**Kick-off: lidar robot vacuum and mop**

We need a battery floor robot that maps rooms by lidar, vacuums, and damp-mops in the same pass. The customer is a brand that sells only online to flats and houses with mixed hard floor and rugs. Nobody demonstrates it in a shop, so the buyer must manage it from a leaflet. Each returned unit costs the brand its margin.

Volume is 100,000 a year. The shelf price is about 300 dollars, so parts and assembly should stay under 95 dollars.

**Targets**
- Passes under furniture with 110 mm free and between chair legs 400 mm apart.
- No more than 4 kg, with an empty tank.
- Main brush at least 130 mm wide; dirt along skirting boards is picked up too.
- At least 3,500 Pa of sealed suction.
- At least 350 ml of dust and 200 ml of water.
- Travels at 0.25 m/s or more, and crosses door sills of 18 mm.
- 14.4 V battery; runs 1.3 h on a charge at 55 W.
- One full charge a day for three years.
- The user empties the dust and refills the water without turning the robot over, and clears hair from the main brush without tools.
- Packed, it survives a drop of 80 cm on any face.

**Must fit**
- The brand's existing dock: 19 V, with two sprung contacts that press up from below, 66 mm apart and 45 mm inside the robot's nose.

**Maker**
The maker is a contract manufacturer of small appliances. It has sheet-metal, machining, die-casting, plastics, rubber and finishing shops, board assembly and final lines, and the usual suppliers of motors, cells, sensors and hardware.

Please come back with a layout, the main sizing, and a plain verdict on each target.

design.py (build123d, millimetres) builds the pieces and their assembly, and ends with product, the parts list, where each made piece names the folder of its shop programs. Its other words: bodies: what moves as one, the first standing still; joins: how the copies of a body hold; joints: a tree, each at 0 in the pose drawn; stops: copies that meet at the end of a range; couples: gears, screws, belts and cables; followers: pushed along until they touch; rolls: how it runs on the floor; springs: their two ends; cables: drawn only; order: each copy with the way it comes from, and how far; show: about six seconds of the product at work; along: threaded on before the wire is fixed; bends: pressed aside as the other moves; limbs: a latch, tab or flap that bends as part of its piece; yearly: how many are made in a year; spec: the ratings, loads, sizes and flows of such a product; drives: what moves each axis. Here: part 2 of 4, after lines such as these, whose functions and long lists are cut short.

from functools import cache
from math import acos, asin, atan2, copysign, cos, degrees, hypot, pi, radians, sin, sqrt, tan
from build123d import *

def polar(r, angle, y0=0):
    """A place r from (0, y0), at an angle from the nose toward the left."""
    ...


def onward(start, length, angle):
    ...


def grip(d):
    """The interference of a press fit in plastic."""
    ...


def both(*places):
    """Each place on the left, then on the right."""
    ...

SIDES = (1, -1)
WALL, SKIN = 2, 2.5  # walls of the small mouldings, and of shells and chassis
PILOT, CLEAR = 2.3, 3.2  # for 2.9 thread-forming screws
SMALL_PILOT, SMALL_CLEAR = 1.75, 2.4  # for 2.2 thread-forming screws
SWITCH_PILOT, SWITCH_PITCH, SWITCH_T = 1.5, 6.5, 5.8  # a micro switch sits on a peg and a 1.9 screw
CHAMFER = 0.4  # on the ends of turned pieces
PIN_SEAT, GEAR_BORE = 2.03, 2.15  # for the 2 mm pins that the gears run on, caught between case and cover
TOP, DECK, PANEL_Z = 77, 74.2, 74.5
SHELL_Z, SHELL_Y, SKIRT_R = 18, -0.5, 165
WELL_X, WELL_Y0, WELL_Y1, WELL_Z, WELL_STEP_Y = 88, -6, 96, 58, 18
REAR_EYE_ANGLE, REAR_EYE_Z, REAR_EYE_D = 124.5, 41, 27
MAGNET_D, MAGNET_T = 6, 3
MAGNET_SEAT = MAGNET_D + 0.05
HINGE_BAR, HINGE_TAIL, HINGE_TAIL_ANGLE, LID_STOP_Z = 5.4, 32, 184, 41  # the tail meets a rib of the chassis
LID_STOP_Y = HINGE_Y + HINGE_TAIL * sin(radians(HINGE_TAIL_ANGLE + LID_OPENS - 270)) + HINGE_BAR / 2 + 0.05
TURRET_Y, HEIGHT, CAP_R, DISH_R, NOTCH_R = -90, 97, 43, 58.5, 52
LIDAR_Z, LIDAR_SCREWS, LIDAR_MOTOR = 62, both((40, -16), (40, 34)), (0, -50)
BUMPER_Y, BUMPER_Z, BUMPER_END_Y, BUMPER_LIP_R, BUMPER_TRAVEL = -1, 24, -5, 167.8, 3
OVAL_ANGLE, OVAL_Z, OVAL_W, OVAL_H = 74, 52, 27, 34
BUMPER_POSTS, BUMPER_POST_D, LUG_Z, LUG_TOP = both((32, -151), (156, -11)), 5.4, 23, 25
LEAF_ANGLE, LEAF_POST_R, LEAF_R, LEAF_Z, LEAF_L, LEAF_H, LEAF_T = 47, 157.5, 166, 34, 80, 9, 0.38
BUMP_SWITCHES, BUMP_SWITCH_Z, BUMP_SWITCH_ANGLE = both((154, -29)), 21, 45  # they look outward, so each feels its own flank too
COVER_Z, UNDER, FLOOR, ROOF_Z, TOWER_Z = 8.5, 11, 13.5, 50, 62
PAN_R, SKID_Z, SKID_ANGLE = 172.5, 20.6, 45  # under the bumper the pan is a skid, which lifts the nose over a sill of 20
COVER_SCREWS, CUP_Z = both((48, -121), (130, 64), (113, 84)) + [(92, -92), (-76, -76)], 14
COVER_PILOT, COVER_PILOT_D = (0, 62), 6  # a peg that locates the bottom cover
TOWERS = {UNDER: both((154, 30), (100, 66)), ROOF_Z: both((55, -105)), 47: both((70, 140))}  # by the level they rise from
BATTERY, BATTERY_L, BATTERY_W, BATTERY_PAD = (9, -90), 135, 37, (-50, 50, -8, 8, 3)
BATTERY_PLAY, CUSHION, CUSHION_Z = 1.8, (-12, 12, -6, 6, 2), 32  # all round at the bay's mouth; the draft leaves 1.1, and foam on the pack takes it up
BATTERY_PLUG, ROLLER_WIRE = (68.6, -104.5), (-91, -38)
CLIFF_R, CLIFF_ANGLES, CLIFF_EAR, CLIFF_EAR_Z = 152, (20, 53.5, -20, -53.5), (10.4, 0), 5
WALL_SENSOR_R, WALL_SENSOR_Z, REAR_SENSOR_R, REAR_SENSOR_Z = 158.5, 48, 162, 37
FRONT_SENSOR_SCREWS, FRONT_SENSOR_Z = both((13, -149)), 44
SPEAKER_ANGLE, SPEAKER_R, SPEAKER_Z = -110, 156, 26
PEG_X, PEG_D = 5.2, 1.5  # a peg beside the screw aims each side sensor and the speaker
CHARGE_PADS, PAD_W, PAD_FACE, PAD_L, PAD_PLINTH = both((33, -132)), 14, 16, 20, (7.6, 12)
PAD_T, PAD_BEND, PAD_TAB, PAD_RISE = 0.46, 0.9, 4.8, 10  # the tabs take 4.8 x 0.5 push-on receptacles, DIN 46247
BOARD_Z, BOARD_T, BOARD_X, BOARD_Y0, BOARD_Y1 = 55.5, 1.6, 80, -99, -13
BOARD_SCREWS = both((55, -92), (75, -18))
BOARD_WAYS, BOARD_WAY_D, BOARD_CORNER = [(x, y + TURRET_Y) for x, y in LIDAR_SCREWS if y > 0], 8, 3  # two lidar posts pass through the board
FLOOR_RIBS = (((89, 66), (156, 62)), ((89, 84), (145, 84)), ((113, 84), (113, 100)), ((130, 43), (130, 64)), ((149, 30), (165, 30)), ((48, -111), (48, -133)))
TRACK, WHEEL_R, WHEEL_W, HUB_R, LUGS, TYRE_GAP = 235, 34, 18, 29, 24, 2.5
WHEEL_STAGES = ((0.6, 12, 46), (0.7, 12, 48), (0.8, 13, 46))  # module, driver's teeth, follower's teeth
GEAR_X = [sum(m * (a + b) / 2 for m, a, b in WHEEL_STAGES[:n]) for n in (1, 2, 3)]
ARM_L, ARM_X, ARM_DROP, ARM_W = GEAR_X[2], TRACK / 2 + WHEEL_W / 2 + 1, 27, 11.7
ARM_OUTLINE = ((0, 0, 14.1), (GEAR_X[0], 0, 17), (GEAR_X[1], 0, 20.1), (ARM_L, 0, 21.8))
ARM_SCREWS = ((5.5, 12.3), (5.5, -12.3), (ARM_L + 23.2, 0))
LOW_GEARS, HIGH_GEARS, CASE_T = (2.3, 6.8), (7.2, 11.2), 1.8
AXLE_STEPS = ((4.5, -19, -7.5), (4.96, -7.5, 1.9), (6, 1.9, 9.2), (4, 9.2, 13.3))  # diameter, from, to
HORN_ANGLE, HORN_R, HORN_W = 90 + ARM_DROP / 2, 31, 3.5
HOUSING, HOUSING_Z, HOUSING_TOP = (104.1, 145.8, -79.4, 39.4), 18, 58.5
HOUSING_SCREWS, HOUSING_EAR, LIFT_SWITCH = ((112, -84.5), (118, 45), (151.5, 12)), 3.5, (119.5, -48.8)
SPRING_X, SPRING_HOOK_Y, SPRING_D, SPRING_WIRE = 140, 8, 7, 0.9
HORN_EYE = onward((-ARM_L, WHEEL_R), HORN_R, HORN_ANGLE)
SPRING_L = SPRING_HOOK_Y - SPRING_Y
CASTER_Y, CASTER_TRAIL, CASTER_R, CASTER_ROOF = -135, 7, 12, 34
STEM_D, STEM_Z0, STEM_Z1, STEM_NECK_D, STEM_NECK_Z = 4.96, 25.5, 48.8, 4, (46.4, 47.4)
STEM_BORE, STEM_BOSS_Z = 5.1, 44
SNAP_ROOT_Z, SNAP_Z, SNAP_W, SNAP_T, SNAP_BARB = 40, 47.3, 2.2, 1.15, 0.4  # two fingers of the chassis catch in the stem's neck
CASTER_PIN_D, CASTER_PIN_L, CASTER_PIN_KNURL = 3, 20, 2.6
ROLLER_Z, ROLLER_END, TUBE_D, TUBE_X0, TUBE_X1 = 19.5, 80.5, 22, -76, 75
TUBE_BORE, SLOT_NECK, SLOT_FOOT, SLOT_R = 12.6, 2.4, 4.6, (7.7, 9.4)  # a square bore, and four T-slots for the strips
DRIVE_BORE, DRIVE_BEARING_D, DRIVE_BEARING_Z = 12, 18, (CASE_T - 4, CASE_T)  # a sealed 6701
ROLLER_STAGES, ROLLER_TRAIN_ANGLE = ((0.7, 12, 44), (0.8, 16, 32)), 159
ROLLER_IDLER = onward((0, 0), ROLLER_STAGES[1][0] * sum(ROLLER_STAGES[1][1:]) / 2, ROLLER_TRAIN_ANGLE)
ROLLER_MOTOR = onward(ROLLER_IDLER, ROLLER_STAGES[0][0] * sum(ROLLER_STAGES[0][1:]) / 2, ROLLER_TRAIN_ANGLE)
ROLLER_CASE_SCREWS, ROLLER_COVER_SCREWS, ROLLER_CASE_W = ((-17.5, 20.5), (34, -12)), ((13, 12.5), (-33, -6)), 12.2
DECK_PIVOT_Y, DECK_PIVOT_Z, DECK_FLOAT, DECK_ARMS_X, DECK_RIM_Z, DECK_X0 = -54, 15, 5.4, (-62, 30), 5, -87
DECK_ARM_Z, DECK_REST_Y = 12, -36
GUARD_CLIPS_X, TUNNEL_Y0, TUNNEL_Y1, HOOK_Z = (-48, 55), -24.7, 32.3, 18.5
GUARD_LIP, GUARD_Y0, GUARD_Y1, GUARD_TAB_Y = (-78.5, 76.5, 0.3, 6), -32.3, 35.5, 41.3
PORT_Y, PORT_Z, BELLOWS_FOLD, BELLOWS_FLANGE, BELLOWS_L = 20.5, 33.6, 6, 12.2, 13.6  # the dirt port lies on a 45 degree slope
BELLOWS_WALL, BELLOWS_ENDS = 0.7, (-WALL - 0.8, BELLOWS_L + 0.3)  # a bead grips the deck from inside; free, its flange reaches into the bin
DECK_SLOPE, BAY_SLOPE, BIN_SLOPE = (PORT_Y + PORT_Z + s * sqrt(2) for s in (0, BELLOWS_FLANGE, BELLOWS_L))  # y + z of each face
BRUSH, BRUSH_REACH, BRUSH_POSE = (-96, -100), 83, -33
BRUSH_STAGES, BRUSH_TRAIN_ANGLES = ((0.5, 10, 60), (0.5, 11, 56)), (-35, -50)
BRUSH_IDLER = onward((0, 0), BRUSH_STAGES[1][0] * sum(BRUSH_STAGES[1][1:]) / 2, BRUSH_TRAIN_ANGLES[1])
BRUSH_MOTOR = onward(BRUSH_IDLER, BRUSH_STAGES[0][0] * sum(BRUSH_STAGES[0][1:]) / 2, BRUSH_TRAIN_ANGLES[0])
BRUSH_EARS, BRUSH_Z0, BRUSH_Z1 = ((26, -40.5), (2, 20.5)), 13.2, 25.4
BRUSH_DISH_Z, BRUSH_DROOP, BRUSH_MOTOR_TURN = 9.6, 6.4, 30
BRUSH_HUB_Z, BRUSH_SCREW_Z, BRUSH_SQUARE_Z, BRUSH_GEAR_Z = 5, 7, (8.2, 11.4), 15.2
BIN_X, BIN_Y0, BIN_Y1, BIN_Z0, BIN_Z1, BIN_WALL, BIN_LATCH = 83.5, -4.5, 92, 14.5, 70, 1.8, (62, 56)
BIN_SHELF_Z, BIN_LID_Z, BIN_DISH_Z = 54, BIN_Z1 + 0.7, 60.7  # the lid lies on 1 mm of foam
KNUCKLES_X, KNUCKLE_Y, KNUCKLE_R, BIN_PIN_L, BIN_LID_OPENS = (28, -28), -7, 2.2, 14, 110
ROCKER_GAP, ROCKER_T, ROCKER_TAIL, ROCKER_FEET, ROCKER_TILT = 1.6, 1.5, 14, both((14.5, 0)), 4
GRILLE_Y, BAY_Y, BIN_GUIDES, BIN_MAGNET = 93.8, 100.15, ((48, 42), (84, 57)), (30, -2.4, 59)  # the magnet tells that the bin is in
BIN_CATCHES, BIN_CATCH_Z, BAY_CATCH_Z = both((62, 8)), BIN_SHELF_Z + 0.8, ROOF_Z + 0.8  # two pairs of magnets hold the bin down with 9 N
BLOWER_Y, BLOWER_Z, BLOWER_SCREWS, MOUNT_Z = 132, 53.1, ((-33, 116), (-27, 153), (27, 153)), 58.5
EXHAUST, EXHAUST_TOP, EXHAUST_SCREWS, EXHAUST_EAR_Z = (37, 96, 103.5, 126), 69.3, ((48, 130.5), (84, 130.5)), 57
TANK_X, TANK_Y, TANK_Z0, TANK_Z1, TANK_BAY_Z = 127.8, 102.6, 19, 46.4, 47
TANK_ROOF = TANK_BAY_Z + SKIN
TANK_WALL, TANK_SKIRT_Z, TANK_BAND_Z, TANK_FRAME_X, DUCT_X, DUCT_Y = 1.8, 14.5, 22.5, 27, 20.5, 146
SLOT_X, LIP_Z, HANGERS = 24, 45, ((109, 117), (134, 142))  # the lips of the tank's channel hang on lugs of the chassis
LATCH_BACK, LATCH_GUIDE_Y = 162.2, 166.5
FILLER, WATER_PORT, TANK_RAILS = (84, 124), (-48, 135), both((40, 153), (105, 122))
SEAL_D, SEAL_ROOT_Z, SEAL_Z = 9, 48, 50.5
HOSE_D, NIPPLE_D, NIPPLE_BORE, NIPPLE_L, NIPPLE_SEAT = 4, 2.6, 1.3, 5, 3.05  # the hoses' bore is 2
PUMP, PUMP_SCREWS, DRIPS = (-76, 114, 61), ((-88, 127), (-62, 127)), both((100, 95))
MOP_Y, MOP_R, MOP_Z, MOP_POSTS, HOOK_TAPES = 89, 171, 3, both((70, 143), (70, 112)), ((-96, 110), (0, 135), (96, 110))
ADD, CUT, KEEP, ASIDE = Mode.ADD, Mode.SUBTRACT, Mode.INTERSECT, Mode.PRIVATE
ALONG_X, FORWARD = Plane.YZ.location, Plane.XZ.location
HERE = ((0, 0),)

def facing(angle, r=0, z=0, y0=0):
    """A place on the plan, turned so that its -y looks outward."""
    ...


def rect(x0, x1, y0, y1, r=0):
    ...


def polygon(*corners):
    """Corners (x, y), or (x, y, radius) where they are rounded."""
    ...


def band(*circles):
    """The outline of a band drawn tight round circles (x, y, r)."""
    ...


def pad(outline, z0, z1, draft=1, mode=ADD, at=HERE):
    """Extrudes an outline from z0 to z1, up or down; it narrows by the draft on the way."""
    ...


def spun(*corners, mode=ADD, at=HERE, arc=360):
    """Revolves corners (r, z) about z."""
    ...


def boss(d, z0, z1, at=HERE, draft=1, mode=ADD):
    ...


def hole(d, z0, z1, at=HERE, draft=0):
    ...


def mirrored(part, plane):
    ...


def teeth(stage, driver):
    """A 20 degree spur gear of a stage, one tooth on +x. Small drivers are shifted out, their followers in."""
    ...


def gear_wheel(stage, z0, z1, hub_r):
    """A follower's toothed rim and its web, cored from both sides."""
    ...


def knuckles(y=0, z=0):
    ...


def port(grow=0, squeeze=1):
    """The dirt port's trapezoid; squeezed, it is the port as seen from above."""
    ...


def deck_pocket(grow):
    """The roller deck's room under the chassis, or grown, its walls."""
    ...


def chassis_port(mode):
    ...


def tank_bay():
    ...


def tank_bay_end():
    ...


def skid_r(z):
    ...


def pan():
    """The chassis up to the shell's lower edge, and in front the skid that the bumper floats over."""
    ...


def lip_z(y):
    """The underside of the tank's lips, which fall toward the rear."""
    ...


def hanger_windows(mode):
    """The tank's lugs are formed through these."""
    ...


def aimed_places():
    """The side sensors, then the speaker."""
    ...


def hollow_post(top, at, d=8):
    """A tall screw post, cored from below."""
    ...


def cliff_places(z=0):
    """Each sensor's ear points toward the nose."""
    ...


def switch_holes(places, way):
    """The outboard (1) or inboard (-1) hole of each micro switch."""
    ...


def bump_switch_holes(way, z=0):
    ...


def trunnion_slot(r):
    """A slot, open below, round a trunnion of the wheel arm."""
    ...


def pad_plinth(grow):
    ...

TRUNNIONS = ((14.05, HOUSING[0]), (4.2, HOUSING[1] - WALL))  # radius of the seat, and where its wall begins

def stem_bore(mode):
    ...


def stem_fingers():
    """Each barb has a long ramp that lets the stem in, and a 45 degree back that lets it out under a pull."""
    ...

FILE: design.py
def make_chassis():
    roof = ROOF_Z + SKIN
    half_l, half_w = BATTERY_L / 2 + BATTERY_PLAY, BATTERY_W / 2 + BATTERY_PLAY
    battery = lambda grow: rect(-half_l - grow, half_l + grow, -half_w - grow, half_w + grow, 1.5 + grow)
    duct = lambda x, y0, y1, r: polygon((-x, y0), (x, y0), (x, y1, r), (-x, y1, r))
    x0, x1, y0, y1 = HOUSING
    caster, cliffs = [(0, CASTER_Y)], cliff_places()
    with BuildPart() as room:
        spun((0, FLOOR), (165.3, FLOOR), (PAN_R - SKIN, 16.7), (PAN_R - SKIN + 0.1, SHELL_Z), (0, SHELL_Z))
        pad(rect(-200, 200, SHELL_Y + SKIN, 200), SHELL_Z, FLOOR, 2, KEEP)
        spun((0, FLOOR), (skid_r(FLOOR) - 3.4, FLOOR), (skid_r(SKID_Z) - 3.4, SKID_Z), (0, SKID_Z))
    with BuildPart() as p:
        add(pan())
        add(room.part, mode=CUT)
        for a, b in FLOOR_RIBS:
            for side in SIDES:
                pad(band((side * a[0], a[1], 0.8), (side * b[0], b[1], 0.8)), FLOOR, FLOOR + 9)
        # plinths of the wheel housings, with a saddle under each trunnion
        for side in SIDES:
            add(pad(rect(side * (x0 - 0.1), side * (x1 + 0.1), y0 - 0.1, y1 + 0.1, 4), FLOOR, HOUSING_Z, 1, ASIDE) & pan())
            pad(rect(side * (x0 + WALL), side * (x1 - WALL), y0 + 5, y1 - WALL, 2), HOUSING_Z, FLOOR, 1, CUT)
            pad(rect(side * (x0 + WALL + 0.1), side * (x1 - WALL - 0.1), -ARM_L, y1 - WALL - 0.1, 1.9), FLOOR, UNDER, 0, CUT)
            for r, x in TRUNNIONS:
                pad(rect(side * x, side * (x + WALL), -ARM_L - r, -ARM_L + r), HOUSING_Z, WHEEL_R - 0.55 * r, 0.7)
                hole(2 * r, side * (x - 1), side * (x + 3), [Pos(0, -ARM_L, WHEEL_R) * ALONG_X])
        boss(6.4, FLOOR, HOUSING_Z, both(*HOUSING_SCREWS))
        # bays for tank and bin
        add(pad(rect(-131.1, 131.1, 98.9, 190, 3), FLOOR, TANK_ROOF, 1, ASIDE) & tank_bay_end())
        pad(rect(-WELL_X - SKIN, WELL_X + SKIN, WELL_Y0 - SKIN, BAY_Y + 2.2, 4), FLOOR, WELL_Z, 0.5)
        pad(rect(-9.5, 9.5, KNUCKLE_Y - 5.3, WELL_Y0 - 1, 1), ROOF_Z, WELL_Z, at=knuckles())
        pad(rect(-WELL_X, WELL_X, WELL_Y0, BAY_Y, 2), WELL_Z, FLOOR, 1, CUT)
        for side in SIDES:  # ribs that hold the grille, guide the bin and bear it
            pad(rect(side * 84.3, side * 89, GRILLE_Y - 2.6, GRILLE_Y - 0.2), FLOOR, 40, 1)
            for y, top in BIN_GUIDES:
                pad(rect(side * (BIN_X - 0.2), side * 89, y - 0.9, y + 0.9), FLOOR, top, 0.5)
            pad(rect(side * 60, side * 62, 62, 86), FLOOR, BIN_Z0)
        add(tank_bay(), mode=CUT)
        # air channel from the grille to the blower, hanging into the tank's bay
        pad(duct(DUCT_X, BAY_Y + 0.5, DUCT_Y, 4), TANK_BAY_Z, 29)
        pad(duct(DUCT_X - 1.7, 96, DUCT_Y - 1.7, 2.5), WELL_Z, 31, mode=CUT)
        hanger_windows(CUT)
        for y0, y1 in HANGERS:  # ramped lugs that carry the tank
            top, low = lip_z(y1 - 4), lip_z(y1) - 2.4
            for side in SIDES:
                pad(polygon((y0, low), (y1, low), (y1, low + 0.6), (y1 - 4, top), (y0, top)), side * (DUCT_X - 0.5), side * (SLOT_X - 0.8), 0, at=[ALONG_X])
        for side in SIDES:  # ribs that stop the lid's hinges
            pad(rect(side * 85, side * 87.6, LID_STOP_Y - (LID_STOP_Z - FLOOR) * tan(radians(1)), -58), FLOOR, LID_STOP_Z)
        # pockets from below: roller deck, battery, caster, cups of the bottom cover
        add(deck_pocket(SKIN))
        pad(battery(SKIN), UNDER, roof, at=[BATTERY])
        boss(49.6, UNDER, CASTER_ROOF + SKIN, caster)
        boss(14, FLOOR, CUP_Z + WALL, COVER_SCREWS)
        boss(6.4, CUP_Z + WALL, 23.2, COVER_SCREWS)
        add(deck_pocket(0), mode=CUT)
        pad(rect(-7.5, 7.5, KNUCKLE_Y - 3.4, WELL_Y0 - 1.9, 0.5), ROOF_Z, WELL_Z - WALL, mode=CUT, at=knuckles())
        pad(battery(0), UNDER, ROOF_Z, mode=CUT, at=[BATTERY])
        hole(44.8, UNDER, CASTER_ROOF, caster, 1)
        hole(10.4, UNDER, CUP_Z, COVER_SCREWS, 3)
        hole(PILOT, CUP_Z, 22.2, COVER_SCREWS)
        boss(9.4, CASTER_ROOF + SKIN, STEM_BOSS_Z, caster)
        pad(rect(-1, 1, 3.5, 23.5), CASTER_ROOF + SKIN, CASTER_ROOF + 7.5, at=[Location(caster[0], 45 * k) for k in range(8)])
        stem_bore(CUT)
        pad(rect(-4.8, 4.8, -SNAP_W / 2 - 1.1, SNAP_W / 2 + 1.1), STEM_BOSS_Z, SNAP_ROOT_Z, mode=CUT, at=caster)
        add(stem_fingers())
        boss(9.6, roof, BAY_CATCH_Z + MAGNET_T, BIN_CATCHES)
        hole(MAGNET_SEAT, BIN_SHELF_Z, BAY_CATCH_Z, BIN_CATCHES)
        for x in DECK_ARMS_X:  # forks for the deck's trunnions
            middle = x + 3.5 * x / abs(x)
            pad(rect(middle - 1.5, middle + 1.5, -61.5, DECK_PIVOT_Y + 5), ROOF_Z, UNDER, 0.7)
            pad(band((DECK_PIVOT_Y, DECK_PIVOT_Z, 2.35), (DECK_PIVOT_Y, 5, 2.6)), middle - 2, middle + 2, 0, CUT, [ALONG_X])
        chassis_port(CUT)
        # towers, hollow for the shell's screws; a cone on each leads the shell's boss in
        for level, places in TOWERS.items():
            boss(9.4 + (TOWER_Z - level) * 0.035, level + SKIN, TOWER_Z + 2, places)
            spun((0, TOWER_Z), (3.15, TOWER_Z), (3.2, TOWER_Z + 0.8), (4, TOWER_Z + 2), (0, TOWER_Z + 2), mode=CUT, at=places)
            hole(6.2 + (TOWER_Z - level) * 0.028, level, TOWER_Z - WALL, places, 0.8)
            hole(CLEAR, TOWER_Z - WALL, TOWER_Z, places)
        # posts for sensors, speaker and bumper springs
        for angle, r, top in aimed_places():
            toward_nose = -copysign(1, angle)
            pad(rect(toward_nose * 2.2, toward_nose * (PEG_X + 1.3), -1.2, 1.2), FLOOR, top, 0.5, at=[facing(angle, r)])
            spun((0, top), (PEG_D / 2, top), (PEG_D / 2, top + 1.4), (0.45, top + 1.8), (0, top + 1.8), at=[facing(angle, r) * Pos(toward_nose * PEG_X, 0)])
        for top, places, pilot in ((WALL_SENSOR_Z, [polar(WALL_SENSOR_R, s * OVAL_ANGLE) for s in SIDES], SMALL_PILOT),
                                   (REAR_SENSOR_Z, [polar(REAR_SENSOR_R, s * REAR_EYE_ANGLE) for s in SIDES], SMALL_PILOT),
                                   (LEAF_Z, [polar(LEAF_POST_R, s * LEAF_ANGLE, BUMPER_Y) for s in SIDES], PILOT),
                                   (SPEAKER_Z, [polar(SPEAKER_R, SPEAKER_ANGLE)], PILOT)):
            hollow_post(top, places, 7.5)
            hole(pilot, top, top - 8.2, places)
        # screw bosses: base, top, places
        for z0, z1, places in ((roof, LIDAR_Z, [(x, y + TURRET_Y) for x, y in LIDAR_SCREWS]),
                               (CASTER_ROOF + SKIN, FRONT_SENSOR_Z, FRONT_SENSOR_SCREWS), (TANK_ROOF, MOUNT_Z, BLOWER_SCREWS + PUMP_SCREWS),
                               (TANK_ROOF, EXHAUST_EAR_Z, EXHAUST_SCREWS), (FLOOR, BRUSH_Z1 - CASE_T, [(x + BRUSH[0], y + BRUSH[1]) for x, y in BRUSH_EARS])):
            boss(6.4, z0, z1, places)
            hole(PILOT, z1, z1 - 8.6, places)
        boss(5.6, roof, BOARD_Z, BOARD_SCREWS)
        hole(SMALL_PILOT, BOARD_Z, ROOF_Z, BOARD_SCREWS)
        pad(brush_band(2), FLOOR, BRUSH_Z0 - 0.1, 0, CUT, [BRUSH])
        hole(PILOT, HOUSING_Z, UNDER, both(*HOUSING_SCREWS))
        # bumper posts, switch pegs, frames of the cliff sensors, seats of the drip nipples
        pad(rect(-6.5, 6.5, -0.9, 0.9), FLOOR, LUG_Z - 0.1, at=[Location(post, turn) for post in BUMPER_POSTS for turn in (45, -45)])
        boss(6.4, FLOOR, LUG_Z - 0.1, BUMPER_POSTS)
        boss(BUMPER_POST_D, LUG_Z - 0.1, LUG_TOP + 0.2, BUMPER_POSTS, 0)
        hole(PILOT, LUG_TOP + 0.2, LUG_TOP - 7.5, BUMPER_POSTS)
        pegs, screws = bump_switch_holes(-1), bump_switch_holes(1)
        boss(4.4, FLOOR, BUMP_SWITCH_Z, pegs + screws)
        boss(1.9, BUMP_SWITCH_Z, BUMP_SWITCH_Z + 3, pegs, 0)
        hole(SWITCH_PILOT, BUMP_SWITCH_Z, BUMP_SWITCH_Z - 4.8, screws)
        ears = [cliff * Pos(*CLIFF_EAR) for cliff in cliffs]
        pad(rect(-8.6, 8.6, -5.1, 5.1, 1), FLOOR, FLOOR + 3, at=cliffs)
        boss(5.2, FLOOR, FLOOR + CLIFF_EAR_Z, ears)
        pad(rect(-7.15, 7.15, -3.65, 3.65), FLOOR, FLOOR + 3, 0, CUT, cliffs)
        hole(SMALL_PILOT, FLOOR + CLIFF_EAR_Z, FLOOR - 0.3, ears)
        pad(rect(-5.7, 5.7, -2.4, 2.4, 1), UNDER, FLOOR, 0, CUT, cliffs)
        hole(NIPPLE_SEAT, UNDER, FLOOR, DRIPS)
        # the cup that holds the tank's seal, and above it the nipple of the pump's hose
        boss(SEAL_D + 2 * WALL, TANK_ROOF, SEAL_Z + WALL, [WATER_PORT])
        spun((0, TANK_BAY_Z), (SEAL_D / 2 + 0.4, TANK_BAY_Z), (SEAL_D / 2, TANK_BAY_Z + 0.8), (SEAL_D / 2, SEAL_Z), (NIPPLE_SEAT / 2, SEAL_Z),
             (NIPPLE_SEAT / 2, WELL_Z), (0, WELL_Z), mode=CUT, at=[WATER_PORT])
        # plinths that carry the charge pads through the bottom cover, so that their leads are plugged from above and the cover comes off freely
        pad(pad_plinth(0), UNDER, COVER_Z, 2, at=CHARGE_PADS)
        boss(COVER_PILOT_D, UNDER, COVER_Z, [COVER_PILOT], 5)
        pad(pad_plinth(-1.5), FLOOR, COVER_Z + WALL, 2, CUT, CHARGE_PADS)
        pad(rect(-PAD_TAB / 2 - 0.15, PAD_TAB / 2 + 0.15, -1.7, PAD_T / 2 + 0.15), COVER_Z, UNDER, 0, CUT,
            [Location((x, y + d * (PAD_L - PAD_T) / 2), 90 - 90 * d) for x, y in CHARGE_PADS for d in SIDES])
        # ways for the side brush, wires and the tank's latch
        hole(11.4, UNDER, FLOOR, [BRUSH])
        pad(rect(-8.5, 8.5, -4.2, 4.2, 1), ROOF_Z, roof, 0, CUT, [BATTERY_PLUG])
        hole(10, ROOF_Z, roof, [ROLLER_WIRE])
        pad(rect(-7, 7, LATCH_BACK - 1.5, LATCH_BACK + 2.5, 0.5), TANK_BAY_Z, TANK_ROOF, 0, CUT)
    return p.part


def make_bottom_cover():
    x0, x1, y0, y1 = HOUSING
    with BuildPart() as p:
        spun((0, COVER_Z), (skid_r(COVER_Z), COVER_Z), (skid_r(UNDER - 0.8), UNDER - 0.8), (skid_r(UNDER - 0.8), UNDER), (0, UNDER))
        x, y = MOP_POSTS[1]  # a slot on each side takes the mop's posts
        half = [(170, -170), (170, 99), (118, 99, 4), (118, 135, 8), (x + 7, 135, 3), (x + 5.3, y - 5.3, 4), (x - 5.3, y - 5.3, 4), (x - 7, 135), (48, 155, 4)]
        pad(polygon(*half, *[(-c[0], *c[1:]) for c in half[::-1]]), COVER_Z, UNDER, 0, KEEP)
        boss(10, UNDER, CUP_Z, COVER_SCREWS, 3)
        hole(6.6, COVER_Z, CUP_Z - 1.8, COVER_SCREWS, 3)
        hole(CLEAR, COVER_Z, CUP_Z, COVER_SCREWS)
        # openings for deck, wheels, caster, cliff sensors, side brush and water
        pad(polygon((-98, -33, 2), (78, -33, 2), (78, -46, 2), (98, -46, 2), (98, 42, 2), (-98, 42, 2)), COVER_Z, UNDER, 0, CUT)
        for side in SIDES:
            pad(rect(side * (x0 + 2.4), side * (x1 - WALL), -56, 33, 4), COVER_Z, UNDER, 0, CUT)
        hole(44.8, COVER_Z, UNDER, [(0, CASTER_Y)])
        pad(rect(-6, 6, -2.7, 2.7, 1.5), COVER_Z, UNDER, 0, CUT, cliff_places())
        hole(11.4, COVER_Z, UNDER, [BRUSH])
        hole(58, COVER_Z, BRUSH_DISH_Z, [BRUSH], 45)
        hole(5, COVER_Z, UNDER, DRIPS)
        hole(COVER_PILOT_D + 0.5, COVER_Z, UNDER, [COVER_PILOT])
        pad(pad_plinth(0.3), COVER_Z, UNDER, 0, CUT, CHARGE_PADS)
        # ramped rails that lead the tank onto its lugs, pads under the deck's arms and trunnions
        pad(rect(-3, 3, -1, 1), UNDER, DECK_ARM_Z, at=[(x, DECK_REST_Y) for x in DECK_ARMS_X])
        for x, end in TANK_RAILS:
            side = polygon((0, UNDER), (end, UNDER), (end - 9, TANK_SKIRT_Z - 0.2), (0, TANK_SKIRT_Z - 0.2))
            add(pad(rect(x - 0.9, x + 0.9, TANK_Y, end + 1), UNDER, TANK_SKIRT_Z, 1, ASIDE) & pad(side, x - 2, x + 2, 0, ASIDE, [ALONG_X]))
        pad(rect(-1.2, 1.2, -2.1, 2.1), UNDER, DECK_PIVOT_Z - 2.3, at=[(x + 3.5 * x / abs(x), DECK_PIVOT_Y) for x in DECK_ARMS_X])
    return p.part


def make_charge_pad():
    """A plated face with a tab bent up at each end."""
    half, bend = PAD_L / 2, PAD_BEND
    with BuildPart() as p:
        pad(polygon((-half, PAD_RISE), (-half, 0, bend + PAD_T), (half, 0, bend + PAD_T), (half, PAD_RISE), (half - PAD_T, PAD_RISE),
                    (half - PAD_T, PAD_T, bend), (PAD_T - half, PAD_T, bend), (PAD_T - half, PAD_RISE)), -PAD_TAB / 2, PAD_TAB / 2, 0, at=[ALONG_X])
        pad(rect(-PAD_W / 2, PAD_W / 2, -PAD_FACE / 2, PAD_FACE / 2, 1.5), 0, PAD_T, 0)
    return p.part


def make_battery_pad():
    with BuildPart() as p:
        pad(rect(*BATTERY_PAD), 0, 3, 0)
    return p.part


def make_battery_cushion():
    with BuildPart() as p:
        pad(rect(*CUSHION), 0, 2, 0)
    return p.part


def board_outline():
    with BuildSketch(mode=ASIDE) as sketch:
        add(rect(-BOARD_X, BOARD_X, BOARD_Y0, BOARD_Y1, BOARD_CORNER))
        with Locations(BOARD_SCREWS):
            Circle(SMALL_CLEAR / 2, mode=CUT)
        with Locations(BOARD_WAYS):
            Circle(BOARD_WAY_D / 2, mode=CUT)
    return sketch.sketch


def make_main_board():
    with BuildPart() as p:
        pad(board_outline(), 0, BOARD_T, 0)
    return p.part


# Wheel modules. An arm's origin is its pivot; x runs to the axle, z outboard
def arm_band(grow=0):
    return band(*[(x, y, r + grow) for x, y, r in ARM_OUTLINE])


def horn(length, width=HORN_W):
    return band((*onward((0, 0), 13.8, HORN_ANGLE), width / 2), (*onward((0, 0), length, HORN_ANGLE), HORN_W / 2))


def cover_lip(outline, z, depth, within):
    """The stretch of a lip that leads a cover into its case before the pins meet their seats; outline(grow) is the case's inside."""
    ring = pad(outline(-0.15), z, z - depth, 4, ASIDE) - pad(outline(-1.1), z - depth, z, 4, ASIDE)
    return add([ring & pad(face, z - depth, z, 0, ASIDE) for face in within])


def lead_in(d, z, way=1, at=HERE):
    """A chamfer at the mouth of a hole that runs up (1) or down (-1) from z."""
    return hole(d + 2 * CHAMFER, z, z + way * CHAMFER, at, 45)


@cache
def make_left_arm_case():
    axle, pins = [(ARM_L, 0)], [(x, 0) for x in GEAR_X[:2]]
    with BuildPart() as p:
        pad(arm_band(), 0, ARM_W)
        pad(band((ARM_L + 20, 0, 2.8), (*ARM_SCREWS[2], 2.7)), 0, ARM_W)
        pad(horn(28.5), 0, -9)  # finger for the lift switch
        boss(28, 0, -24.5, draft=0.5)  # the motor's sleeve is the inboard trunnion
        pad(rect(-1, 1, -15.6, -13), 0, -20.7, 0.5)  # thrust rib
        pad(arm_band(-1.9), ARM_W, CASE_T, mode=CUT)
        boss(4.8, 0, ARM_W, ARM_SCREWS[:2])
        hole(24.95, -24.5, 0, draft=0.5)
        boss(11, 0, -7.1, axle)
        spun((8, 0), (9.4, 0), (9.3, -5), (8.1, -5), at=axle)  # dust ring
        boss(5, 0, -1.8, pins)
        hole(PIN_SEAT, CASE_T, -0.6, pins)
        hole(8 - grip(8), CASE_T - 8, CASE_T, axle)  # the bush stops on a shoulder
        hole(8.6, CASE_T, CASE_T - 0.6, axle, 30)
        hole(5.8, -8, 0, axle)
        hole(6.5, 0, CASE_T)
        hole(3.2, 0, CASE_T, [(0, 8.5), (0, -8.5)])
        hole(SMALL_PILOT + 0.05, ARM_W, 3, ARM_SCREWS, 0.5)
    return p.part


def make_right_arm_case():
    return mirrored(make_left_arm_case(), Plane.XZ)


@cache
def make_left_arm_cover():
    top, pins = ARM_W + CASE_T, [(x, 0) for x in GEAR_X[:2]]
    with BuildPart() as p:
        pad(arm_band(-0.2), ARM_W, top, 0)
        boss(5.2, ARM_W, top, ARM_SCREWS, 0)
        pad(horn(HORN_R, 9), ARM_W, top, 0)
        boss(7.4, ARM_W, top, [onward((0, 0), HORN_R, HORN_ANGLE)], 0)
        hole(2.6, ARM_W, top, [onward((0, 0), HORN_R, HORN_ANGLE)])  # eye for the spring
        spun((2.4, top), (5.5, top), (5.5, 15.8), (4, 15.8), (4, 18.6), (2.4, 18.6))  # outboard trunnion
        boss(8, ARM_W, 9.5, [(ARM_L, 0)])
        hole(4.1, 9, top, [(ARM_L, 0)])
        boss(5, top, top + 1.3, pins)
        hole(PIN_SEAT, ARM_W, top + 0.1, pins)
        lead_in(PIN_SEAT, ARM_W, at=pins)
        lead_in(4.1, 9.5, at=[(ARM_L, 0)])
        cover_lip(lambda grow: arm_band(grow - 1.9), ARM_W, 3, [rect(-20, 1, -30, 30), rect(ARM_L, ARM_L + 30, -30, 30)])
        hole(SMALL_CLEAR, ARM_W, top, ARM_SCREWS)
    return p.part


def make_right_arm_cover():
    return mirrored(make_left_arm_cover(), Plane.XZ)


def make_first_gear():
    with BuildPart() as p:
        gear_wheel(WHEEL_STAGES[0], *LOW_GEARS, 3)
        pad(teeth(WHEEL_STAGES[1], True), LOW_GEARS[1] - 1.5, HIGH_GEARS[1], 0)
        boss(4.4, CASE_T + 0.1, ARM_W - 0.1, draft=0)
        hole(GEAR_BORE, 0, ARM_W)
    return p.part

def make_second_gear():
    with BuildPart() as p:
        gear_wheel(WHEEL_STAGES[1], *HIGH_GEARS, 3)
        pad(teeth(WHEEL_STAGES[2], True), LOW_GEARS[0], HIGH_GEARS[0] + 1.3, 0)
        boss(4.4, CASE_T + 0.1, ARM_W - 0.1, draft=0)
        hole(GEAR_BORE, 0, ARM_W)
    return p.part


def make_axle_gear():
    d, z0, z1 = AXLE_STEPS[2]
    with BuildPart() as p:
        gear_wheel(WHEEL_STAGES[2], *LOW_GEARS, 5.2)
        boss(10, z0, z1, draft=0)
        hole(d - grip(d), z0, z1)
    return p.part


def make_axle():
    """The seats of wheel and gear are knurled."""
    corners = [c for d, z0, z1 in AXLE_STEPS for c in ((d / 2, z0), (d / 2, z1))]
    (r0, start), (r1, end) = corners[0], corners[-1]
    with BuildPart() as p:
        spun((0, start), (r0 - CHAMFER, start), (r0, start + CHAMFER), *corners[1:-1], (r1, end - CHAMFER), (r1 - CHAMFER, end), (0, end))
    return p.part


WHEEL_IN, WHEEL_OUT = -1 - WHEEL_W, -1


def make_wheel_hub():
    web = WHEEL_IN + WALL
    with BuildPart() as p:
        spun((0, WHEEL_IN), (HUB_R + 0.2, WHEEL_IN), (HUB_R, WHEEL_OUT), (HUB_R - 1.8, WHEEL_OUT), (HUB_R - 2, web), (0, web))
        boss(9.4, web, AXLE_STEPS[0][2])
        spun((10.3, web), (12.1, web), (11.9, -2.5), (10.5, -2.5))  # ring round the arm's dust ring
        pad(rect(4, HUB_R - 1.5, -0.7, 0.7), web, -9, 0.7, at=[Rot(0, 0, 60 * k) for k in range(6)])
        hole(AXLE_STEPS[0][0] - grip(AXLE_STEPS[0][0]), WHEEL_IN, 0)
        hole(5, AXLE_STEPS[0][2], -10, draft=7)  # lead-in
    return p.part


def make_tyre():
    middle = (WHEEL_IN + WHEEL_OUT) / 2
    groove = rect(WHEEL_R - 2, WHEEL_R + 2, -1.6, 1.6, 0.6)
    with BuildPart() as p:
        spun((HUB_R + 0.2, WHEEL_IN), (WHEEL_R - 0.3, WHEEL_IN, 1), (WHEEL_R, middle), (WHEEL_R - 0.3, WHEEL_OUT, 1), (HUB_R, WHEEL_OUT))
        pad(groove, WHEEL_IN, middle - 0.6, 1, CUT, [Rot(0, 0, 360 * k / LUGS) for k in range(LUGS)])
        pad(groove, WHEEL_OUT, middle + 0.6, 1, CUT, [Rot(0, 0, 360 * (k + 0.5) / LUGS) for k in range(LUGS)])
    return p.part


def housing_body(inset):
    x0, x1, y0, y1 = HOUSING
    with BuildPart() as p:
        pad(rect(x0 + inset, x1 - inset, y0 + inset, y1 - inset, 4 - inset), HOUSING_Z, HOUSING_TOP - inset)
        hood = pad(rect(x0 + inset, 130 - inset, -45, 45), HOUSING_Z, TOP, 1, ASIDE)
        add(hood & pad(rect(x0, x1, -45, 45), 50, TOP, 0, ASIDE) & boss(2 * (WHEEL_R + TYRE_GAP) + 1.5 * (WALL - inset), x0, x1, [Pos(0, 0, WHEEL_R) * ALONG_X], 0, ASIDE))
    return p.part


def housing_slots():
    return [pad(trunnion_slot(r), x - 1, x + 3.5, 0, ASIDE, [ALONG_X]) for r, x in TRUNNIONS]


def spring_hook_window(mode):
    return pad(rect(SPRING_X - 2, SPRING_X + 2, SPRING_HOOK_Y + 3, SPRING_HOOK_Y + 5.5), HOUSING_TOP - WALL, HORN_EYE[1] + 1, 1, mode)


@cache
def make_left_wheel_housing():
    x0, x1, y0, y1 = HOUSING
    swing = radians(ARM_DROP / 2)
    stop = -ARM_L + (HOUSING_TOP - WHEEL_R) * tan(swing) + HORN_W / 2 / cos(swing)  # the finger meets the slot's end at full drop
    with BuildPart() as p:
        add(housing_body(0))
        for x, y in HOUSING_SCREWS:
            pad(band((x, y, 3.8), (min(x, x1 - 3), min(max(y, y0 + 3), y1 - 3), 4)), HOUSING_Z, HOUSING_Z + HOUSING_EAR)
        add(housing_body(WALL), mode=CUT)
        add(housing_slots(), mode=CUT)
        hole(CLEAR, HOUSING_Z, HOUSING_Z + HOUSING_EAR, HOUSING_SCREWS)
        pad(rect(117.5, 132, -71, stop), HOUSING_TOP - WALL, HOUSING_TOP, 0, CUT)
        pad(rect(130, 142, -73, stop + 2), HOUSING_TOP - WALL, HOUSING_TOP, 0, CUT)
        pad(rect(130, 139, -1.5, 1.5), HOUSING_TOP - WALL, WHEEL_R + ARM_OUTLINE[3][2] - 0.04, 0)  # the arm's upper stop
        boss(1.9, HOUSING_TOP, HOUSING_TOP + 3, switch_holes([LIFT_SWITCH], -1), 0)
        boss(4.4, HOUSING_TOP - WALL, HOUSING_TOP - 5.8, switch_holes([LIFT_SWITCH], 1))
        hole(SWITCH_PILOT, HOUSING_TOP, HOUSING_TOP - 4.8, switch_holes([LIFT_SWITCH], 1))
        # the spring's hook, buttressed up to the wire
        pad(rect(-3.6, 3.6, 0, 3), HOUSING_TOP, HORN_EYE[1] - 0.8, at=[(SPRING_X, SPRING_HOOK_Y)])
        pad(rect(-0.75, 0.75, 0, 11), HOUSING_TOP, HORN_EYE[1] - 0.8, at=[(SPRING_X + side * 2.85, SPRING_HOOK_Y) for side in SIDES])
        pad(rect(SPRING_X - 1.55, SPRING_X + 1.55, SPRING_HOOK_Y, SPRING_HOOK_Y + 5.2), HOUSING_TOP, HORN_EYE[1] + 3)
        spring_hook_window(CUT)
    return p.part


def make_right_wheel_housing():
    return mirrored(make_left_wheel_housing(), Plane.YZ)


def make_wheel_spring():
    with BuildPart() as p:
        boss(SPRING_D, 0, SPRING_L, draft=0)
        hole(SPRING_D - 2 * SPRING_WIRE, 0, SPRING_L)
    return p.part


def make_caster_fork():
    under = STEM_Z0
    with BuildPart() as p:
        spun((0, under + WALL), (20.6, under + WALL, 3), (21.4, 16), (19.6, 16), (18.8, under, 1.2), (0, under))
        boss(9.4, under + WALL, CASTER_ROOF - 0.05)
        for side in SIDES:
            cheek = pad(band((CASTER_TRAIL, CASTER_R, 4), (1, under + 9, 13)), side * 7, side * 11, 0, ASIDE, [ALONG_X])
            add(cheek & pad(rect(side * 7.3, side * 10.1, -20, 20), under, 5, 0.5, ASIDE))
        hole(STEM_D - grip(STEM_D), under, CASTER_ROOF)
        hole(CASTER_PIN_D - grip(CASTER_PIN_D), -11, 11, [Pos(0, CASTER_TRAIL, CASTER_R) * ALONG_X])
    return p.part


def make_caster_roller():
    with BuildPart() as p:
        spun((1.6, 4), (1.6, -4), (1.8, -7.1), (3.4, -7.1), (3.6, -1), (9.6, -1), (9.8, -6.5), (CASTER_R - 0.8, -6.5), (CASTER_R, 0, 20), (CASTER_R - 0.8, 6.5), (9.8, 6.5), (9.6, 1),
             (3.6, 1), (3.4, 7.1), (1.8, 7.1))
    return p.part


def make_caster_pin():
    """Its last end is knurled, and bites into the fork."""
    r = CASTER_PIN_D / 2
    with BuildPart() as p:
        spun((0, 0), (r - CHAMFER, 0), (r, CHAMFER), (r, CASTER_PIN_L - CHAMFER), (r - CHAMFER, CASTER_PIN_L), (0, CASTER_PIN_L))
    return p.part


def make_caster_stem():
    """Knurled in the fork. Its neck snaps into the chassis, and has 45 degree flanks, so the caster comes out by hand."""
    r, root, (low, high) = STEM_D / 2, STEM_NECK_D / 2, STEM_NECK_Z
    with BuildPart() as p:
        spun((0, STEM_Z0), (r - CHAMFER, STEM_Z0), (r, STEM_Z0 + CHAMFER), (r, low - r + root), (root, low), (root, high), (r, high + r - root),
             (r, STEM_Z1 - CHAMFER), (r - CHAMFER, STEM_Z1), (0, STEM_Z1))
    return p.part


# Roller deck
def tunnel(inset):
    top, slope, rear = ROLLER_Z + 24.5 - inset, DECK_SLOPE - inset * sqrt(2), TUNNEL_Y1 - 0.3 - inset
    return polygon((TUNNEL_Y0 + inset, DECK_RIM_Z), (TUNNEL_Y0 + 0.5 + inset, top, 24 - inset), (slope - top, top), (rear, slope - rear), (rear + 0.3, DECK_RIM_Z))


def idle_slot():
    return pad(band((0, ROLLER_Z, 6.6), (0, 0, 7)), DECK_X0 - 1, DECK_X0 + 3, 0, ASIDE, [ALONG_X])


def clip_places():
    """Each clip of the guard: on the tunnel's outer face, with -y looking outward."""
    return [Location((x, y), turn) for x in GUARD_CLIPS_X for y, turn in ((TUNNEL_Y0, 0), (TUNNEL_Y1, 180))]


def tunnel_body(inset, end):
    return pad(tunnel(inset), DECK_X0, end, 0, ASIDE, [ALONG_X]) & pad(rect(DECK_X0 + inset, 120, -60, 60), DECK_RIM_Z, ROOF_Z, 0.6, ASIDE)


def deck_arm(x):
    return rect(x - 1.6, x + 1.6, DECK_PIVOT_Y - 3.5, TUNNEL_Y0 + 1.5)


def deck_pilots(mode):
    return boss(SMALL_PILOT, ROLLER_END, ROLLER_END - 5.6, [Pos(0, y, z + ROLLER_Z) * ALONG_X for y, z in ROLLER_CASE_SCREWS], 0, mode)


@cache
def make_roller_deck():
    with BuildPart() as p:
        add(tunnel_body(0, ROLLER_END))
        for (y, z), base in zip(ROLLER_CASE_SCREWS, (30, DECK_RIM_Z)):
            add(pad(rect(ROLLER_END - 7, 90, y - 2.6, y + 2.6), base, z + ROLLER_Z + 2.4, 1, ASIDE) & pad(rect(0, ROLLER_END, -60, 60), 0, 60, 0, ASIDE))
        pad(rect(-5, 5, -1.15, 1), DECK_RIM_Z, HOOK_Z - 0.05, 0.5, at=clip_places())
        for x in DECK_ARMS_X:
            pad(deck_arm(x), DECK_ARM_Z, DECK_PIVOT_Z + 3.5)
            boss(4.4, x, x + 5.4 * x / abs(x), [Pos(0, DECK_PIVOT_Y, DECK_PIVOT_Z) * ALONG_X], 0)
        add(tunnel_body(WALL, 90), mode=CUT)
        add(idle_slot(), mode=CUT)
        pad(port(BELLOWS_WALL, sqrt(0.5)), 20, ROOF_Z, 0, CUT, [(0, PORT_Y)])
        deck_pilots(CUT)
    return p.part


def roller_case_band(grow):
    x, y = ROLLER_MOTOR
    return band(*[(a, b, r + grow) for a, b, r in ((0, 0, 14.1), (*ROLLER_IDLER, 16.8), (x, y + 8, 3.1), (x, y - 8, 3.1), (x, y, 5.8))])


def make_roller_gear_case():
    """Its origin is on the roller's axis; x is the robot's y, z runs outboard. Its floor closes the tunnel."""
    x, y = ROLLER_MOTOR
    with BuildPart() as p:
        pad(tunnel(0), 0, CASE_T, 0, at=[(0, -ROLLER_Z)])
        boss(27.8, 0, CASE_T, [ROLLER_MOTOR], 0)
        pad(rect(28, 37, DECK_RIM_Z - ROLLER_Z, -8, 2), 0, CASE_T, 0)
        pad(roller_case_band(1.9), 0, ROLLER_CASE_W)
        boss(5.6, 0, ROLLER_CASE_W, ROLLER_COVER_SCREWS)
        pad(roller_case_band(0), ROLLER_CASE_W, CASE_T, mode=CUT)
        boss(DRIVE_BEARING_D + 3.6, 0, DRIVE_BEARING_Z[0] - 1)
        hole(DRIVE_BEARING_D - grip(DRIVE_BEARING_D), *DRIVE_BEARING_Z)  # the bearing's outer ring stops on a shoulder
        lead_in(DRIVE_BEARING_D - 0.2, CASE_T, -1)
        hole(DRIVE_BEARING_D - 2, -5, 0)
        boss(4.4, 0, -1.3, [ROLLER_IDLER])
        hole(PIN_SEAT, -0.1, CASE_T, [ROLLER_IDLER])
        hole(10.1, 0, CASE_T, [ROLLER_MOTOR])
        hole(2.7, 0, CASE_T, [(x, y + 8), (x, y - 8)])
        hole(SMALL_CLEAR, 0, CASE_T, ROLLER_CASE_SCREWS)
        hole(SMALL_PILOT + 0.05, ROLLER_CASE_W, 3, ROLLER_COVER_SCREWS, 0.5)
    return p.part


def make_roller_gear_cover():
    z0, z1 = ROLLER_CASE_W, ROLLER_CASE_W + CASE_T
    with BuildPart() as p:
        pad(roller_case_band(1.7), z0, z1, 0)
        boss(5.4, z0, z1, ROLLER_COVER_SCREWS, 0)
        hole(4.1, z0, z1)
        boss(4.4, z1, z1 + 1.3, [ROLLER_IDLER])
        hole(PIN_SEAT, z0, z1 + 0.1, [ROLLER_IDLER])
        lead_in(PIN_SEAT, z0, at=[ROLLER_IDLER])
        lead_in(4.1, z0)
        cover_lip(roller_case_band, z0, 3, [rect(0, 20, -20, 20)])
        hole(SMALL_CLEAR, z0, z1, ROLLER_COVER_SCREWS)
    return p.part


def make_roller_first_gear():
    with BuildPart() as p:
        gear_wheel(ROLLER_STAGES[0], 7.7, 11.7, 3)
        pad(teeth(ROLLER_STAGES[1], True), 2.3, 9, 0)
        boss(4.4, CASE_T + 0.1, ROLLER_CASE_W - 0.1, draft=0)
        spun((2.3, 2.3), (4.1, 2.3), (4, 7), (2.4, 7), mode=CUT)
        hole(GEAR_BORE, 0, ROLLER_CASE_W)
    return p.part


def make_roller_drive_gear():
    seat, end = (DRIVE_BORE + grip(DRIVE_BORE)) / 2, DRIVE_BEARING_Z[0] - CHAMFER
    with BuildPart() as p:
        gear_wheel(ROLLER_STAGES[1], 2.3, 7.3, seat + 0.7)
        spun((0, end), (seat - CHAMFER, end), (seat, end + CHAMFER), (seat, CASE_T), (seat + 0.7, CASE_T), (seat + 0.7, 2.3), (0, 2.3))
        spun((0, 7.3), (2.7, 7.3), (2.6, ROLLER_CASE_W - 0.1), (1.98, ROLLER_CASE_W - 0.1), (1.98, ROLLER_CASE_W + CASE_T), (0, ROLLER_CASE_W + CASE_T))
        hole(1.6, ROLLER_CASE_W + CASE_T, 6.5)
        pad(rect(-3.15, 3.15, -3.15, 3.15), end, 4.6, 0.5, CUT)  # socket for the roller's square
        pad(rect(-3.6, 3.6, -3.6, 3.6), end, end + 0.6, 40, CUT)
    return p.part


QUARTERS = [Rot(0, 0, 90 * k) for k in range(4)]


def square(across, r):
    return rect(-across / 2, across / 2, -across / 2, across / 2, r)


def strip_foot(play):
    """The T that a strip is held by, along +x."""
    (r0, r1), neck, foot = SLOT_R, SLOT_NECK / 2 - play, SLOT_FOOT / 2 - play
    half = [(r0 + play, foot), (r1 - play, foot), (r1 - play, neck), (TUBE_D / 2 + 0.2, neck)]
    return polygon(*half, *[(x, -y) for x, y in half[::-1]])


def make_roller_tube():
    with BuildPart() as p:
        boss(TUBE_D, TUBE_X0, TUBE_X1, draft=0)
        pad(square(TUBE_BORE, 1), TUBE_X0, TUBE_X1, 0, CUT)
        pad(strip_foot(0), TUBE_X0, TUBE_X1, 0, CUT, QUARTERS)
    return p.part


def roller_plug():
    """Keyed and solvent-bonded in the tube; its flange shuts the strips in."""
    boss(TUBE_D + 2, 0, WALL, draft=0)
    pad(square(TUBE_BORE - 0.06, 1.2), 0, -7.5, 0.5)
    pad(square(TUBE_BORE - 0.2, 1.2), -7.5, -8, 40)
    pad(square(TUBE_BORE - 3.2, 1), -8, 0, 1, CUT)


def make_roller_drive_end():
    r, skirt = DRIVE_BEARING_D / 2 + 2.2, ROLLER_END - TUBE_X1 - 0.7
    with BuildPart() as p:
        roller_plug()
        spun((r, 0), (r + 1.3, 0), (r + 1.2, skirt), (r + 0.1, skirt))  # keeps hair off the bearing
        pad(square(6, 0.5), WALL, 6.2, 0.5)
        pad(square(5.9, 0.5), 6.2, 6.7, 35)
        hole(2.8, 0, 5, draft=1)
    return p.part


def make_roller_idle_end():
    with BuildPart() as p:
        roller_plug()
        spun((0, WALL), (2.9, WALL), (2.75, 9.3), (2 + grip(4) / 2, 9.3), (2 + grip(4) / 2, 12.2), (1.8, 13.3), (0, 13.3))
        hole(2.2, 0, 8, draft=1)
    return p.part


def make_roller_cap():
    """Holds the idle bearing, and shields it from hair. Its z is that of the idle end."""
    seat = (9 - grip(9)) / 2
    with BuildPart() as p:
        spun((seat + 0.3, 2.6), (11, 2.6), (11, 4), (6.5, 4), (6.4, 15.4), (0, 15.4), (0, 13.9), (3.7, 13.9), (3.7, 13.3), (seat, 13.3), (seat, 9.3))
    return p.part


def roller_strip(root, tip, reach):
    start, z0, z1 = TUBE_D / 2 + 0.1, TUBE_X0 + 0.1, TUBE_X1 - 0.1
    with BuildPart() as p:
        pad(strip_foot(0.08), z0, z1, 0)
        pad(polygon((start, -root / 2), (reach, -tip / 2), (reach, tip / 2), (start, root / 2)), z0, z1, 0)
        boss(2 * reach, z0, z1, draft=0, mode=KEEP)
    return p.part


def make_bristle_strip():
    return roller_strip(2.6, 4, ROLLER_Z - 0.05)


def make_blade_strip():
    return roller_strip(2.6, 0.8, ROLLER_Z - 1)


def clip_windows(mode):
    return pad(rect(-3.9, 3.9, -1.4, 0.8), DECK_RIM_Z - WALL, HOOK_Z, 0.8, mode, clip_places())


def make_roller_guard():
    under, tabs = DECK_RIM_Z - WALL, [(x, 0) for x in GUARD_CLIPS_X]
    foot, crest = GUARD_Y0 + COVER_Z - under, COVER_Z + 0.8
    with BuildPart() as p:
        # its nose is a 45 degree ramp up to the bottom cover, so that a sill or a rug's edge lifts the deck and slides under it
        pad(polygon((GUARD_Y0, crest), (GUARD_Y0, COVER_Z), (foot, under), (GUARD_Y1, under), (GUARD_Y1, DECK_RIM_Z), (foot, DECK_RIM_Z), (foot + DECK_RIM_Z - crest, crest)),
            DECK_X0, ROLLER_END - 0.2, 0, at=[ALONG_X])
        pad(rect(-79.7, 77.8, -16, 17.5, 1), under, DECK_RIM_Z, 0, CUT)
        # four square hooks, with a ramp to push them on
        pad(rect(-3.5, 3.5, -2.9, -0.1), DECK_RIM_Z, HOOK_Z + 3, 0.5, at=clip_places())
        pad(polygon((-1.4, HOOK_Z + 3.3), (0.3, HOOK_Z + 3.3), (0.3, HOOK_Z)), -4, 4, 0, CUT, [clip * ALONG_X for clip in clip_places()])
        clip_windows(CUT)
        # each rear hook stands on a bar that twists: a finger pulls its tab down, and it lets go
        pad(rect(-13, 13, TUNNEL_Y1 - 0.8, TUNNEL_Y1 + 1.4, 0.9), under, DECK_RIM_Z, 0, CUT, tabs)
        pad(polygon((-4, GUARD_Y1 - 1), (4, GUARD_Y1 - 1), (7, GUARD_TAB_Y, 2), (-7, GUARD_TAB_Y, 2)), under, DECK_RIM_Z, 0, at=tabs)
        # cradle under the roller's cap; its wings bear on the tunnel's end wall, and so keep the roller in its drive
        pad(rect(DECK_X0 + WALL + 0.25, DECK_X0 + 2 * WALL + 0.25, -12, 12), DECK_RIM_Z, DECK_RIM_Z + 6)
        pad(rect(DECK_X0 + 2.8, -80.2, -6, 6), DECK_RIM_Z, ROLLER_Z - 4)
        hole(13.1, DECK_X0, -79, [Pos(0, 0, ROLLER_Z) * ALONG_X])
    return p.part


def make_guard_lip():
    with BuildPart() as p:
        pad(rect(*GUARD_LIP), 0, 1.5, 0)
    return p.part


def port_rings(*rows):
    """Rows of (height, growth). In the deck's wall they follow its upright hole."""
    return [Pos(0, min(max(-z, 0), WALL), z) * port(grow) for z, grow in rows]


def bellows_bore():
    return loft(port_rings((BELLOWS_ENDS[0], 0), (-WALL, 0), (0, 0), (1.3, 0), (BELLOWS_FOLD, 4), (9.3, 1.3), (BELLOWS_ENDS[1], 1.3)), ruled=True, mode=ASIDE)


def make_bellows():
    """Buttoned into the deck below and the chassis above; its thin fold follows the deck as it floats."""
    with BuildPart() as p:
        loft(port_rings((-WALL, BELLOWS_WALL), (0, BELLOWS_WALL), (1, BELLOWS_WALL), (BELLOWS_FOLD, 5), (9.6, 2.2), (BELLOWS_FLANGE, 2.2)), ruled=True)
        pad(port(2.2), BELLOWS_ENDS[0], -WALL, 0, at=[(0, WALL)])
        pad(port(2.2), 0, 0.8, 0)
        pad(port(5.5), BELLOWS_FLANGE, BELLOWS_ENDS[1], 0)
        add(bellows_bore(), mode=CUT)
    return p.part


# Side brush, about its own axis
def brush_band(grow):
    return band((0, 0, 15 + grow), (*BRUSH_IDLER, 15.9 + grow), (*BRUSH_MOTOR, 11.9 + grow))


def brush_ears(z0, z1):
    for x, y in BRUSH_EARS:
        pad(band((x, y, 3.2), (x + (BRUSH_IDLER[0] - x) / 4, y + (BRUSH_IDLER[1] - y) / 4, 4)), z0, z1, 0)


def make_brush_gear_case():
    with BuildPart() as p:
        pad(brush_band(1.7), BRUSH_Z1, BRUSH_Z0)
        brush_ears(BRUSH_Z1 - CASE_T, BRUSH_Z1)
        pad(brush_band(0), BRUSH_Z1, BRUSH_Z0 + 1.6, mode=CUT)
        boss(10.8, BRUSH_Z0, BRUSH_SQUARE_Z[1] + 0.3)
        hole(7.15, COVER_Z, BRUSH_Z1)
        hole(PIN_SEAT, BRUSH_Z0, BRUSH_Z1, [BRUSH_IDLER])
        hole(CLEAR, BRUSH_Z1 - CASE_T, BRUSH_Z1, BRUSH_EARS)
    return p.part


BRUSH_MOTOR_SCREWS = [onward(BRUSH_MOTOR, s * 8.5, BRUSH_MOTOR_TURN + 90) for s in SIDES]


def make_brush_gear_cover():
    top = BRUSH_Z1 + CASE_T
    with BuildPart() as p:
        pad(brush_band(1.7), BRUSH_Z1, top, 0)
        brush_ears(BRUSH_Z1, top)
        boss(4.4, BRUSH_Z1, 22.9, [BRUSH_IDLER])
        boss(4.4, top, top + 1.3, [BRUSH_IDLER, (0, 0)])
        hole(PIN_SEAT, 22, top + 0.1, [BRUSH_IDLER])
        hole(GEAR_BORE, BRUSH_Z1, top + 0.15)
        lead_in(PIN_SEAT, 22.9, at=[BRUSH_IDLER])
        lead_in(GEAR_BORE, BRUSH_Z1)
        cover_lip(brush_band, BRUSH_Z1, 2.5, [rect(-20, 12, -40, 20)])
        hole(6.5, BRUSH_Z1, top, [BRUSH_MOTOR])
        hole(CLEAR, BRUSH_Z1, top, BRUSH_EARS + tuple(BRUSH_MOTOR_SCREWS))
    return p.part


def make_brush_first_gear():
    with BuildPart() as p:
        gear_wheel(BRUSH_STAGES[0], 19.3, 22.3, 3.8)
        pad(teeth(BRUSH_STAGES[1], True), 14.9, 19.3, 0)
        boss(4.4, 22.3, 22.8, draft=0)
        hole(GEAR_BORE, 14, 23)
    return p.part


def make_brush_drive_gear():
    low, high = BRUSH_SQUARE_Z
    with BuildPart() as p:
        gear_wheel(BRUSH_STAGES[1], BRUSH_GEAR_Z, 18.6, 4.6)
        spun((0, BRUSH_GEAR_Z), (4.4, BRUSH_GEAR_Z), (4.4, 14.9), (3.52, 14.9), (3.48, high), (0, high))
        pad(square(4.8, 0.5), high, low, 0.5)
        hole(PIN_SEAT, 18.6, BRUSH_GEAR_Z)  # its pin is caught under the cover
        hole(SMALL_PILOT, low, BRUSH_GEAR_Z - 1)
    return p.part


TUFT_D, TUFT_DEPTH, TUFT_R = 2.4, 5, 26
TUFTS = [Rot(0, 0, a) * Location((TUFT_R, 0, BRUSH_SCREW_Z), (0, 90 + BRUSH_DROOP, 0)) for a in (0, 180)]


def brush_hub_blank():
    """A dome that rides over floor strips, with the screw's head sunk in it."""
    top, (low, high) = BRUSH_DISH_Z - 0.3, BRUSH_SQUARE_Z
    with BuildPart() as p:
        spun((0, high), (5, high), (5.1, top), (11, top), (11, BRUSH_SCREW_Z), (6, BRUSH_HUB_Z, 2), (0, BRUSH_HUB_Z))
        for face in (top, BRUSH_HUB_Z + 0.2):
            pad(rect(-TUFT_R, TUFT_R, -2.3, 2.3), BRUSH_SCREW_Z, face)
        pad(square(5, 0), high, low, 0.5, CUT)
        hole(4.8, BRUSH_HUB_Z, BRUSH_SCREW_Z, draft=2)
        hole(SMALL_CLEAR, BRUSH_HUB_Z, high)
    return p.part


def make_brush_hub():
    with BuildPart() as p:
        add(brush_hub_blank())
        hole(TUFT_D, 1, -TUFT_DEPTH, TUFTS)
    return p.part


def make_brush_tuft():
    with BuildPart() as p:
        boss(TUFT_D - 0.05, -TUFT_DEPTH, 0.5, draft=0)
        loft([Pos(0, 0, 0.5) * rect(-1.2, 1.2, -1.3, 1.3, 1), Pos(0, 0, BRUSH_REACH - TUFT_R) * rect(-0.6, 0.6, -5, 5, 0.5)])
    return p.part


# Bin and air path
def bin_body(inset):
    front, slope, rear = BIN_Y0 + inset, BIN_SLOPE + inset * sqrt(2), BIN_Y1 - inset
    shelf, floor = BIN_SHELF_Z + inset, BIN_Z0 + inset
    side = polygon((front, BIN_Z1), (front + 0.3, shelf, 3 - inset), (slope - shelf, shelf), (slope - floor, floor, 6 - inset), (rear - 1, floor, 3 - inset), (rear, BIN_Z1))
    return pad(side, -90, 90, 0, ASIDE, [ALONG_X]) & pad(rect(inset - BIN_X, BIN_X - inset, -20, 110), BIN_Z1, 10, 0.5, ASIDE)


def bin_latch_places():
    """On each end wall, with z outward and y up."""
    y, z = BIN_LATCH
    return [Pos(s * (BIN_X - (BIN_Z1 - z) * tan(radians(0.5))), y, z) * Rot(0, 0, 90 - 90 * s) * Rot(0, 0.5, 0) * ALONG_X for s in SIDES]


def bin_pins(d, mode):
    """The line of each hinge pin, from its inner end outward."""
    return [boss(d, x - side * BIN_PIN_L / 2, x + side * BIN_PIN_L / 2, [Pos(0, KNUCKLE_Y, BIN_Z1) * ALONG_X], 0, mode) for x, side in zip(KNUCKLES_X, SIDES)]


def rocker_pegs():
    return [latch * Pos(foot) for latch in bin_latch_places() for foot in ROCKER_FEET]
